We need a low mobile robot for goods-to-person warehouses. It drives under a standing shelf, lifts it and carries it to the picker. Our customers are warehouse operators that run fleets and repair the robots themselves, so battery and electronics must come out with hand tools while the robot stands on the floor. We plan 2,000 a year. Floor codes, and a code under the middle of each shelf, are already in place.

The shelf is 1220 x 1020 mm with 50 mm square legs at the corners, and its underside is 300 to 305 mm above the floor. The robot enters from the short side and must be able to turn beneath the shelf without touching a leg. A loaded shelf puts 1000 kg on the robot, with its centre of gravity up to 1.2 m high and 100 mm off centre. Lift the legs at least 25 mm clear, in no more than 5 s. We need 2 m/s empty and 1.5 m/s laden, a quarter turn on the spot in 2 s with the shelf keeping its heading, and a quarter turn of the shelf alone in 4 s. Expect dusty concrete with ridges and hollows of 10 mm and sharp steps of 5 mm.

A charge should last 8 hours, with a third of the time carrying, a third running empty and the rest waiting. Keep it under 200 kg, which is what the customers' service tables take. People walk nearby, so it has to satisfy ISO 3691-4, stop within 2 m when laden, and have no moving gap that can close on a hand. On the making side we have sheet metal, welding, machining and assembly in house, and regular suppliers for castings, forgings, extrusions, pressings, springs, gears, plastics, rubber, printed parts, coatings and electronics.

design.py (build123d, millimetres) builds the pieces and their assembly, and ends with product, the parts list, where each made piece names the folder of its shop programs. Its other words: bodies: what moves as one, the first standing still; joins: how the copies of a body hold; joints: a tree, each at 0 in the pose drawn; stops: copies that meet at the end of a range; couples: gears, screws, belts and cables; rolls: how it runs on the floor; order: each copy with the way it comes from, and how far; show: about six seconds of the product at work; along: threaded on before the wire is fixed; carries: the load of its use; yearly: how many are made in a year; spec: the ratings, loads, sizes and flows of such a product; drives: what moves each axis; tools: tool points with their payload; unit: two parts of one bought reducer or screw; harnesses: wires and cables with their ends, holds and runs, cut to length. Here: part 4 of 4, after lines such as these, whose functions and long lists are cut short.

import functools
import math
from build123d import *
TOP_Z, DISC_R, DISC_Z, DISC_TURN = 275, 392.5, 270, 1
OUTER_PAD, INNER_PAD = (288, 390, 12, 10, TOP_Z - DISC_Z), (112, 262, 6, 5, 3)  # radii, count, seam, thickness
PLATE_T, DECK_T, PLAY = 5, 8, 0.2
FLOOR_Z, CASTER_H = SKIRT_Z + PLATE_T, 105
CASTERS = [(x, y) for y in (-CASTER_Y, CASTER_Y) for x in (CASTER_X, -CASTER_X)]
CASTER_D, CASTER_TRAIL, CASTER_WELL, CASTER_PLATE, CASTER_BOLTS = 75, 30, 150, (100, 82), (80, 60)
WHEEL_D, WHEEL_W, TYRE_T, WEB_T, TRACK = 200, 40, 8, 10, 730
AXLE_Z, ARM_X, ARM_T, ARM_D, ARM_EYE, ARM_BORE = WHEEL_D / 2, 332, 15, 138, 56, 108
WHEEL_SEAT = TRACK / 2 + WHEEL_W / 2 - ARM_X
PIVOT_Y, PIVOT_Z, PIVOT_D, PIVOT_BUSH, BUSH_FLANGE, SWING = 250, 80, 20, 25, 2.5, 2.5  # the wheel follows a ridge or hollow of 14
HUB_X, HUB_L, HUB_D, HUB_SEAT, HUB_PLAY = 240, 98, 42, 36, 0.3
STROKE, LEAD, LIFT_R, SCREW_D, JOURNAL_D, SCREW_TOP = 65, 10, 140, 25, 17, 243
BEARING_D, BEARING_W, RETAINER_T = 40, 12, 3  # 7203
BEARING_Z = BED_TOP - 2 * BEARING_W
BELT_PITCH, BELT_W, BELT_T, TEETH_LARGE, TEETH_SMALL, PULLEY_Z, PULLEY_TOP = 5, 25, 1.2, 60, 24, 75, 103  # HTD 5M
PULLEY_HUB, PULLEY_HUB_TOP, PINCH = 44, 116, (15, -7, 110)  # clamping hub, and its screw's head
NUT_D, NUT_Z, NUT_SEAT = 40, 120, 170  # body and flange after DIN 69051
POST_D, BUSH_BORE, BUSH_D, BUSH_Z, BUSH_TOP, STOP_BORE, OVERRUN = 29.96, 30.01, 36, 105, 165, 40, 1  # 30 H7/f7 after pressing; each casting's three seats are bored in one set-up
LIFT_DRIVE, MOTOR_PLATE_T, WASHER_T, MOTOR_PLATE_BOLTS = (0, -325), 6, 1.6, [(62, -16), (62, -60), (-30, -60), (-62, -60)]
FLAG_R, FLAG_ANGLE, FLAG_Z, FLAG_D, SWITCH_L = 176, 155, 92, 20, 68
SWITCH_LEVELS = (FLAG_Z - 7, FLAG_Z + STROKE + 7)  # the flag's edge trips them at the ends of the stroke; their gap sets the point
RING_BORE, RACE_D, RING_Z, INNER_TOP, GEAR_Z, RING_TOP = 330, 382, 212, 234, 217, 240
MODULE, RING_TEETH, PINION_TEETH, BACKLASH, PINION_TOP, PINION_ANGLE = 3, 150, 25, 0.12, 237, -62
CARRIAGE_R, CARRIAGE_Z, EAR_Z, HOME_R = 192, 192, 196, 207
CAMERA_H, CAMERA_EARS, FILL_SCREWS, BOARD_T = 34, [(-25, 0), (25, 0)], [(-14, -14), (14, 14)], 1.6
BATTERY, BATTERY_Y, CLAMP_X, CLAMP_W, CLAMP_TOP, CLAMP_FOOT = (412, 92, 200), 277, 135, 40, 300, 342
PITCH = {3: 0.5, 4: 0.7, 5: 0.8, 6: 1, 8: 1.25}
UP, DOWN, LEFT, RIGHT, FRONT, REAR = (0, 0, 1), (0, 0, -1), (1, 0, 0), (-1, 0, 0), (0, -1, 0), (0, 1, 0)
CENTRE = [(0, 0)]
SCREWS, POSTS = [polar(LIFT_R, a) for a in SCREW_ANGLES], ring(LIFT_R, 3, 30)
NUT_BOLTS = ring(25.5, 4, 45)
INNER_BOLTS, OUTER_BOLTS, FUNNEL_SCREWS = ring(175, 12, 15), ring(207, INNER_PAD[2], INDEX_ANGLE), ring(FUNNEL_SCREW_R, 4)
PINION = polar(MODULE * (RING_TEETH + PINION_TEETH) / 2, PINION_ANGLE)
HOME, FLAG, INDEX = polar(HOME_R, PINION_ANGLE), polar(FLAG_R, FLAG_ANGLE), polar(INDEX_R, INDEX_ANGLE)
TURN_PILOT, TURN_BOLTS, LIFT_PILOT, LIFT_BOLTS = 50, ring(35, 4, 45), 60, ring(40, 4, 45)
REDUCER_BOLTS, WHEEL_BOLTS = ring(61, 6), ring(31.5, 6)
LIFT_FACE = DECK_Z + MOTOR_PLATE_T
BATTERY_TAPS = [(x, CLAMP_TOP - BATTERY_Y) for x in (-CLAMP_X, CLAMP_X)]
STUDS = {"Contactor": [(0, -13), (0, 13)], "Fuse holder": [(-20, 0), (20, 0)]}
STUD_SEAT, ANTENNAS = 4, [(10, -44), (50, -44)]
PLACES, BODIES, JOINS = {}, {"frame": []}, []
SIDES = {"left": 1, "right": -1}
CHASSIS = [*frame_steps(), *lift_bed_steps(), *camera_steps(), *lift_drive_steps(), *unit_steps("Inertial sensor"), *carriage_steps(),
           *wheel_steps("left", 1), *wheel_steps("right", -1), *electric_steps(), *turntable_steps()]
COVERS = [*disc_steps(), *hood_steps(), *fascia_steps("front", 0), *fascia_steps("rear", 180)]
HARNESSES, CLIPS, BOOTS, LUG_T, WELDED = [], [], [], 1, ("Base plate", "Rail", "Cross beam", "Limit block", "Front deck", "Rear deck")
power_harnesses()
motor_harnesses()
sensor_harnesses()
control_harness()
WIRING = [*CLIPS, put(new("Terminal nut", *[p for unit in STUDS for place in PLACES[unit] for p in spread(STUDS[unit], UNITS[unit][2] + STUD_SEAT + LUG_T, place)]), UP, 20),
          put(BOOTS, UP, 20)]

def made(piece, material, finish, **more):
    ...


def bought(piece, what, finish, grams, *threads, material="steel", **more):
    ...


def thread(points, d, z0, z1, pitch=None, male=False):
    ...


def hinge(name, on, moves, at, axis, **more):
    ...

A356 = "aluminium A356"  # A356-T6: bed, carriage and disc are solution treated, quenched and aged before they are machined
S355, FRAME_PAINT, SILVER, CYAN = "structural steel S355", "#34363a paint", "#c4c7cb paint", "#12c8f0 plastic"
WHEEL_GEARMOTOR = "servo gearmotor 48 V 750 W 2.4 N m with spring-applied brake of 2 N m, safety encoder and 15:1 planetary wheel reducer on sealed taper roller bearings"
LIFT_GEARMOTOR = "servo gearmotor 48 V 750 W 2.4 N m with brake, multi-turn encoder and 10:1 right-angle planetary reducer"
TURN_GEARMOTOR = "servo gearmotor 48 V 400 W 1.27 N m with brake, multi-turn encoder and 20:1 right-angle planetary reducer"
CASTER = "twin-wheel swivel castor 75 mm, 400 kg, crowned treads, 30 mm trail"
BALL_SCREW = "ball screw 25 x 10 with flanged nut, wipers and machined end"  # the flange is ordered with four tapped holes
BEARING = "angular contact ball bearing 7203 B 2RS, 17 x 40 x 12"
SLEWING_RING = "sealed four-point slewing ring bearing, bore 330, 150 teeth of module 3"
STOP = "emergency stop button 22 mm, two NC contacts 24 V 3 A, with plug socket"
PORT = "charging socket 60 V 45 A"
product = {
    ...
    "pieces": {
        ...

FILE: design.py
        **made("Bumper lug", S355, SILVER),
        **made("Disc", A356, "#404042 paint"),
        **made("Outer pad", "rubber NBR", "#4e4e50 rubber"),
        **made("Inner pad", "rubber NBR", "#4e4e50 rubber"),
        **made("Notched pad", "rubber NBR", "#4e4e50 rubber"),
        **made("Disc skirt", "aluminium 5052-H32", "#404042 paint"),
        **made("Funnel", "ABS", "black plastic"),
        **made("Camera shroud", "ABS", "black plastic"),
        **made("Wheel housing", "PP", "black plastic"),
        **made("Base plate", S355, FRAME_PAINT),
        **made("Rail", S355, FRAME_PAINT, threads=thread([(FLAG[1], z) for z in SWITCH_LEVELS], 12, 0, PLATE_T, 1)),
        **made("Cross rib", S355, FRAME_PAINT),
        **made("Cross beam", S355, FRAME_PAINT),
        **made("Hood lug", "aluminium 6061-T6", "aluminium"),
        **made("Tension post", S355, FRAME_PAINT),
        **made("End plate", S355, FRAME_PAINT),
        **made("Fascia stay", S355, FRAME_PAINT),
        **made("Front deck", S355, FRAME_PAINT),
        **made("Rear deck", S355, FRAME_PAINT),
        **made("Swing arm", S355, "grey paint"),
        **made("Pivot hub", S355, "grey paint"),
        **made("Rocker tail", S355, "grey paint"),
        **made("Tail cap", S355, "grey paint"),
        **made("Caster pad", S355, "grey paint"),
        **made("Pivot stand", "aluminium 6061-T6", "aluminium"),
        **made("Pivot pin", "steel C45", "nickel"),
        **made("Limit block", S355, FRAME_PAINT),
        **made("Wheel hub", "cast iron", "blackened steel"),
        **made("Tyre", "TPU", "#8c2a22 plastic"),  # polyurethane of 95 Shore A, moulded onto the primed hub and into its anchor holes
        **made("Lift bed", A356, "aluminium"),
        **made("Bearing retainer", S355, "zinc steel"),
        **made("Guide post", "hardened shaft steel", "steel"),
        **made("Stop sleeve", S355, "zinc steel"),
        **made("Stop disc", S355, "zinc steel"),
        **made("Carriage", A356, "aluminium", threads=thread([FLAG], 6, CARRIAGE_Z, RING_Z) + thread([HOME], 12, EAR_Z, RING_Z, 1)),
        **made("Switch flag", "free-cutting steel 11SMnPb30", "zinc steel", threads=thread(CENTRE, 6, 2, 12, male=True)),
        **made("Motor plate", S355, FRAME_PAINT),
        **made("Tension lug", S355, FRAME_PAINT),
        **made("Pinion", "alloy steel 42CrMo4", "blackened steel"),
        **made("Pinion guard", "ABS", "black plastic"),
        **made("Camera bridge", "steel DC01", "zinc steel"),
        **made("Battery clamp", "steel DC01", "zinc steel"),
        **made("Cable bracket", "steel DC01", "zinc steel"),
        **made("Cable boom", "steel DC01", "zinc steel"),
        **made("Panel board", "FR4", "green"),
        **made("Corner board", "FR4", "white"),
        **made("Fill light board", "FR4", "black"),
        **bought("Wheel reducer", WHEEL_GEARMOTOR, "steel", 2600),
        **bought("Wheel motor", WHEEL_GEARMOTOR, "black paint", 3400),
        **bought("Wheel flange", WHEEL_GEARMOTOR, "steel", 800, thread(WHEEL_BOLTS, 8, WHEEL_SEAT, WHEEL_SEAT - 12)),
        **bought("Lift reducer", LIFT_GEARMOTOR, "aluminium", 3200, thread(LIFT_BOLTS, 6, 0, 13)),
        **bought("Lift motor", LIFT_GEARMOTOR, "black paint", 3400),
        **bought("Lift shaft", LIFT_GEARMOTOR, "steel", 180, thread(CENTRE, 5, PULLEY_Z + 1, PULLEY_Z + 14)),
        **bought("Turn reducer", TURN_GEARMOTOR, "aluminium", 1600, thread(TURN_BOLTS, 5, 0, -12)),
        **bought("Turn motor", TURN_GEARMOTOR, "black paint", 1800),
        **bought("Turn shaft", TURN_GEARMOTOR, "steel", 150, thread(CENTRE, 5, PINION_TOP - 0.5, PINION_TOP - 14)),
        **bought("Caster plate", CASTER, "zinc steel", 550),
        **bought("Caster fork", CASTER, "zinc steel", 600),
        **bought("Caster wheel", CASTER, "#8c2a22 plastic", 220, material="polyurethane"),
        **bought("Ball screw", BALL_SCREW, "steel", 630, thread(CENTRE, JOURNAL_D, FLOOR_Z + 1.5, BEARING_Z + 2, 1, True)),
        **bought("Ball nut", BALL_SCREW, "steel", 400, thread(NUT_BOLTS, 6, NUT_SEAT, NUT_SEAT - 12)),
        **bought("Bearing inner", BEARING, "steel", 28),
        **bought("Bearing outer", BEARING, "steel", 37),
        **bought("Lock nut", "bearing lock nut KM3, M17 x 1", "blackened steel", 13, thread(CENTRE, JOURNAL_D, 0, -5, 1)),  # set with thread locker
        **bought("Thrust washer", "hardened support washer DIN 988 SS 17 x 24 x 1.5", "steel", 2.6),
        **bought("Screw pulley", "timing pulley HTD 60-5M-25 with one flange and clamping hub, bore 20", "aluminium", 460,
                 [{"male": False, "d": 5, "pitch": PITCH[5], "from": [PINCH[0], 0.75, PINCH[2]], "to": [PINCH[0], 14, PINCH[2]]}], material="aluminium"),
        **bought("Motor pulley", "flanged timing pulley HTD 24-5M-25, keyed bore 16", "blackened steel", 170),
        **bought("Belt", "timing belt HTD 1290-5M-25", "black rubber", 130, material="rubber"),
        **bought("Slewing inner", SLEWING_RING, "steel", 4900),
        **bought("Slewing gear", SLEWING_RING, "steel", 7400, thread(OUTER_BOLTS, 8, RING_TOP, RING_TOP - 16)),
        **bought("Guide bush", "self-lubricating bronze bush 30 x 36 x 60", "bronze", 144, material="bronze"),
        **bought("Pivot bush", "flanged sintered bronze bush 20 x 25 x 25", "bronze", 34, material="bronze"),
        **bought("Buffer", "self-adhesive polyurethane pad 20 x 20 x 3, 90 Shore A", "#c8a03c rubber", 1.5, material="polyurethane"),
        **bought("Key", "parallel key DIN 6885 A 5 x 5 x 18", "steel", 3),
        **bought("End washer", "shaft end washer 5.5 x 24 x 3", "zinc steel", 10),
        **bought("Battery", "lithium-ion battery 50.4 V 42 Ah in a steel case with M6 bosses, with BMS protection, thermistors, CAN, on/off input, "
                 "switched and fused charging inlet and a 5 A fused logic outlet", "#28486e paint", 14000, thread(BATTERY_TAPS, 6, BATTERY[2], BATTERY[2] - 12)),
        **bought("Servo drive", "two-axis servo drive 48 V, 2 x 20 A, 60 A peak, with 24 V logic supply, inrush limiter, CANopen, two-channel safe stop (SS1, then STO), "
                 "safe brake outputs and safe speed and position outputs", "aluminium", 750, material="aluminium"),
        **bought("Computer", "fanless navigation computer 24 V 25 W with Wi-Fi, CAN and RS-485", "dark grey paint", 800, thread(ANTENNAS, 6.35, 48, 54, 0.7, True), material="aluminium"),
        **bought("Antenna", "Wi-Fi stub antenna, RP-SMA", "black plastic", 10, thread(CENTRE, 6.35, 0, 7, 0.7), material="TPE"),
        **bought("Safety controller", "safety controller 24 V 4 W, PL d, with reset input, contactor monitoring and delayed outputs", "#e8c020 plastic", 300, material="PC"),
        **bought("Converter", "DC/DC converter 48 V to 24 V 120 W, input 36 to 75 V, current limited", "aluminium", 300, material="aluminium"),
        **bought("Contactor", "sealed DC contactor 100 A, coil 24 V 2 W with suppressor, with mirror contact", "black plastic", 190, thread(STUDS["Contactor"], 5, 56, 66, male=True), material="PBT-GF30"),
        **bought("Fuse holder", "bolt-down fuse 70 V 40 A in its holder", "black plastic", 70, thread(STUDS["Fuse holder"], 5, 26, 36, male=True), material="PBT-GF30"),
        **bought("Inertial sensor", "six-axis inertial sensor 5 V", "#c86a1e paint", 45, material="aluminium"),
        **bought("Scanner", "laser scanner 24 V 3 W, 3 m field, with four switched field sets, safety outputs and Ethernet", "#15151a plastic", 230, material="PC"),
        **bought("Charging port", PORT, "black plastic", 260, material="PA6"),
        **bought("Charging contact", PORT, "copper", 20, material="copper"),
        **bought("Sounder", "warning sounder 24 V 1 W", "black plastic", 45, material="ABS"),
        **bought("Camera", "USB code camera 5 V 2 W with wide-angle lens", "black paint", 80, thread(FILL_SCREWS, 3, CAMERA_H, CAMERA_H - 7), material="aluminium"),
        **bought("Inductive switch", "inductive proximity sensor M12 x 1, 24 V PNP, 4 mm", "nickel", 30, thread(CENTRE, 12, 0, SWITCH_L - 6, 1, True), material="brass"),
        **bought("Push button", "stainless push button 22 mm, two NO contacts 24 V 2 A, with plug socket", "stainless steel", 30, thread(CENTRE, 22, 0, -20, 1, True)),
        **bought("Stop body", STOP, "black plastic", 25, thread(CENTRE, 22, 0, -14, 1, True), material="PA6"),
        **bought("Stop head", STOP, "#c42a36 plastic", 12, material="PA6"),
        **bought("Panel nut", "panel nut M22 x 1", "nickel", 6, thread(CENTRE, 22, 0, 4, 1), material="brass"),
        **bought("Touch edge", "self-adhesive safety edge 15 mm, EPDM, with 8k2 end resistor", "black rubber", 100, material="rubber EPDM"),
        **bought("Antistatic strap", "conductive earthing strap", "black rubber", 6, material="rubber"),
        **bought("Grommet", "open rubber grommet for a 64 mm hole in 5 mm plate", "black rubber", 9, material="rubber EPDM"),
        **bought("Spacer", "nylon spacer 3.2 x 6 x 8", "white plastic", 0.2, material="PA6"),
        **bought("Tie mount", "self-adhesive cable tie mount 19 x 19", "white plastic", 1, material="PA6"),
        **bought("Cable clip", "rubber-lined P-clip for a 10 mm bundle, 12 wide, M4", "zinc steel", 5),
        **bought("Terminal boot", "insulating boot for an M5 stud and ring lug", "#b02a22 rubber", 2, material="silicone"),
        **bought("Wiper", "self-adhesive wiper profile with flocked lip, EPDM, 2490 long", "black rubber", 80, material="rubber EPDM"),
        **bought("Window", "toughened glass disc 90 x 3, anti-reflection coated", "clear", 48, material="glass"),  # bedded all round in sealant
        **bought("Hood washer", "large washer 5.3 x 15 x 1.2", "zinc steel", 1.5),
        "Lug washer": {"bought": "ISO7089 M5"},
        "Washer": {"bought": "ISO7089 M6"},
        "Dowel": {"bought": "ISO2338 6x14"},
        "Switch nut": {"bought": "ISO4035 M12x1"},
        "Terminal nut": {"bought": "ISO4032 M5"},
        "Tapping screw 2.9x9.5": {"bought": "TAPPING 2.9x9.5"},
        **{piece: {"bought": piece.replace("Cap screw", "ISO4762")} for piece in PLACES if piece.startswith("Cap screw")},
        **{piece: {"bought": piece.replace("Button screw", "ISO7380"), "finish": "blackened steel"} for piece in PLACES if piece.startswith("Button screw")},
    },
    "bodies": BODIES,
    "joins": JOINS,
    "joints": [
        *[hinge(f"{side} suspension", "frame", f"{side} arm", (s * (HUB_X + HUB_L / 2), PIVOT_Y, PIVOT_Z), LEFT, range=[-SWING, SWING]) for side, s in SIDES.items()],
        *[hinge(f"{side} wheel", f"{side} arm", f"{side} wheel", (s * TRACK / 2, 0, AXLE_Z), LEFT) for side, s in SIDES.items()],
        *[hinge(f"swivel {k}", on, f"fork {k}", (*at, CASTER_H - 18), UP) for k, (at, on) in enumerate(zip(CASTERS, ("frame", "frame", "left arm", "right arm")), 1)],
        *[hinge(f"caster {k}", f"fork {k}", f"caster {k}", (x, y + CASTER_TRAIL, CASTER_D / 2), LEFT) for k, (x, y) in enumerate(CASTERS, 1)],
        {"name": "lift", "type": "slide", "on": "frame", "moves": "carriage", "at": [0, 0, BUSH_TOP], "axis": list(UP), "range": [0, STROKE]},  # sleeves and discs stop it just beyond
        *[hinge(f"screw {k}", "frame", f"screw {k}", (*at, BEARING_Z + BEARING_W), UP) for k, at in enumerate(SCREWS, 1)],
        hinge("motor pulley", "frame", "motor pulley", (*LIFT_DRIVE, LIFT_FACE), UP),
        hinge("turntable", "carriage", "disc", (0, 0, GEAR_Z), UP),
        hinge("pinion", "carriage", "pinion", (*PINION, EAR_Z), UP),
    ],
    "stops": [{"joint": f"{side} suspension", "at": at, "between": [f"Caster pad-{k}", f"Buffer-{2 * k - (at < 0)}"]} for k, side in enumerate(SIDES, 1) for at in (-SWING, SWING)],
    "couples": [
        *[{"follows": f"screw {k}", "drive": "lift", "ratio": -360 / LEAD, "between": [f"Ball screw-{k}", f"Ball nut-{k}"], "unit": True} for k in (1, 2, 3)],
        {"follows": "motor pulley", "drive": "screw 1", "between": ["Motor pulley-1", "Screw pulley-1"], "belt": "Belt-1"},
        {"follows": "pinion", "drive": "turntable", "ratio": -RING_TEETH / PINION_TEETH, "between": ["Pinion-1", "Slewing gear-1"]},
    ],
    "drives": [
        *[{"joint": f"{side} wheel", "by": [f"Wheel reducer-{k}", f"Wheel flange-{k}"], "rated": 30, "peak": 90, "speed": 1150, "brake": True} for k, side in enumerate(SIDES, 1)],  # 2.4 N m x 15 x 0.85; 2 m/s
        {"joint": "lift", "by": ["Lift reducer-1", "Lift shaft-1"], "rated": 14000, "peak": 20000, "speed": 20, "brake": True},  # held to what the belt bears
        {"joint": "turntable", "by": ["Turn reducer-1", "Turn shaft-1"], "rated": 125, "peak": 260, "speed": 150, "brake": True},  # 1.27 N m x 120 x 0.85
    ],
    "tools": [{"on": "Disc-1", "at": [0, 0, TOP_Z], "payload_kg": 1000}],
    "carries": [{"on": [f"Outer pad-{k + 1}" for k in range(OUTER_PAD[2])], "newtons": 9810}],
    "rolls": {"along": list(FRONT), "wheels": [["left wheel", "Tyre-1"], ["right wheel", "Tyre-2"], *[[f"caster {k}", f"Caster wheel-{2 * k - 1}", f"Caster wheel-{2 * k}"] for k in (1, 2, 3, 4)]]},
    "order": CHASSIS + WIRING + COVERS,
    # Rails: 50.4 V (58.8 when full) 35 A from the battery through a 40 A fuse and two contactors in series to both drives (Battery lead, links);
    #   50.4 V 5 A from the battery's logic outlet to the converter; 24 V 5 A from there to computer, safety controller, scanner, panel board
    #   and the drives' logic and brakes, which so stay alive in a stop (Control); 5 V 1 A from the computer to both cameras and the inertial sensor.
    # Rear drive: both wheel motors, their brakes and encoders (Left wheel, Right wheel).
    # Front drive: lift motor, brake and encoder (Lift motor, Lift encoder), both limit switches (Lift limits); turn motor, brake,
    #   encoder and home switch (Turntable).
    # Safety controller: both stops, both touch edges (Touch edge 1 and 2) and the scanner. It opens each drive's two SS1 lines: the drives brake,
    #   cut their torque and let the spring brakes close. After a stop button or touch edge it also drops both contactors, and checks their
    #   mirror contacts before a reset. From the drives' safe outputs (slow, lift down) it selects the scanner's field (Control).
    # Buttons: the first switches the battery on and off, the second resets the safety controller (Control).
    # Panel board: corner lights, sounder and buttons (Control), fill lights (Cameras).
    "harnesses": HARNESSES,
    "show": [{"move": {"roll": 500}, "seconds": 1.2}, {"light": True, "seconds": 0.3}, {"move": {"lift": STROKE}, "seconds": 3}, {"move": {"turntable": 180}, "seconds": 2},
             {"move": {"roll": 1000}, "seconds": 1.2}, {"move": {"lift": 0}, "seconds": 3}],
    "spec": {"size": [830, 1095, 275], "grams": 162000, "volts": 50.4, "run_hours": 8},
}
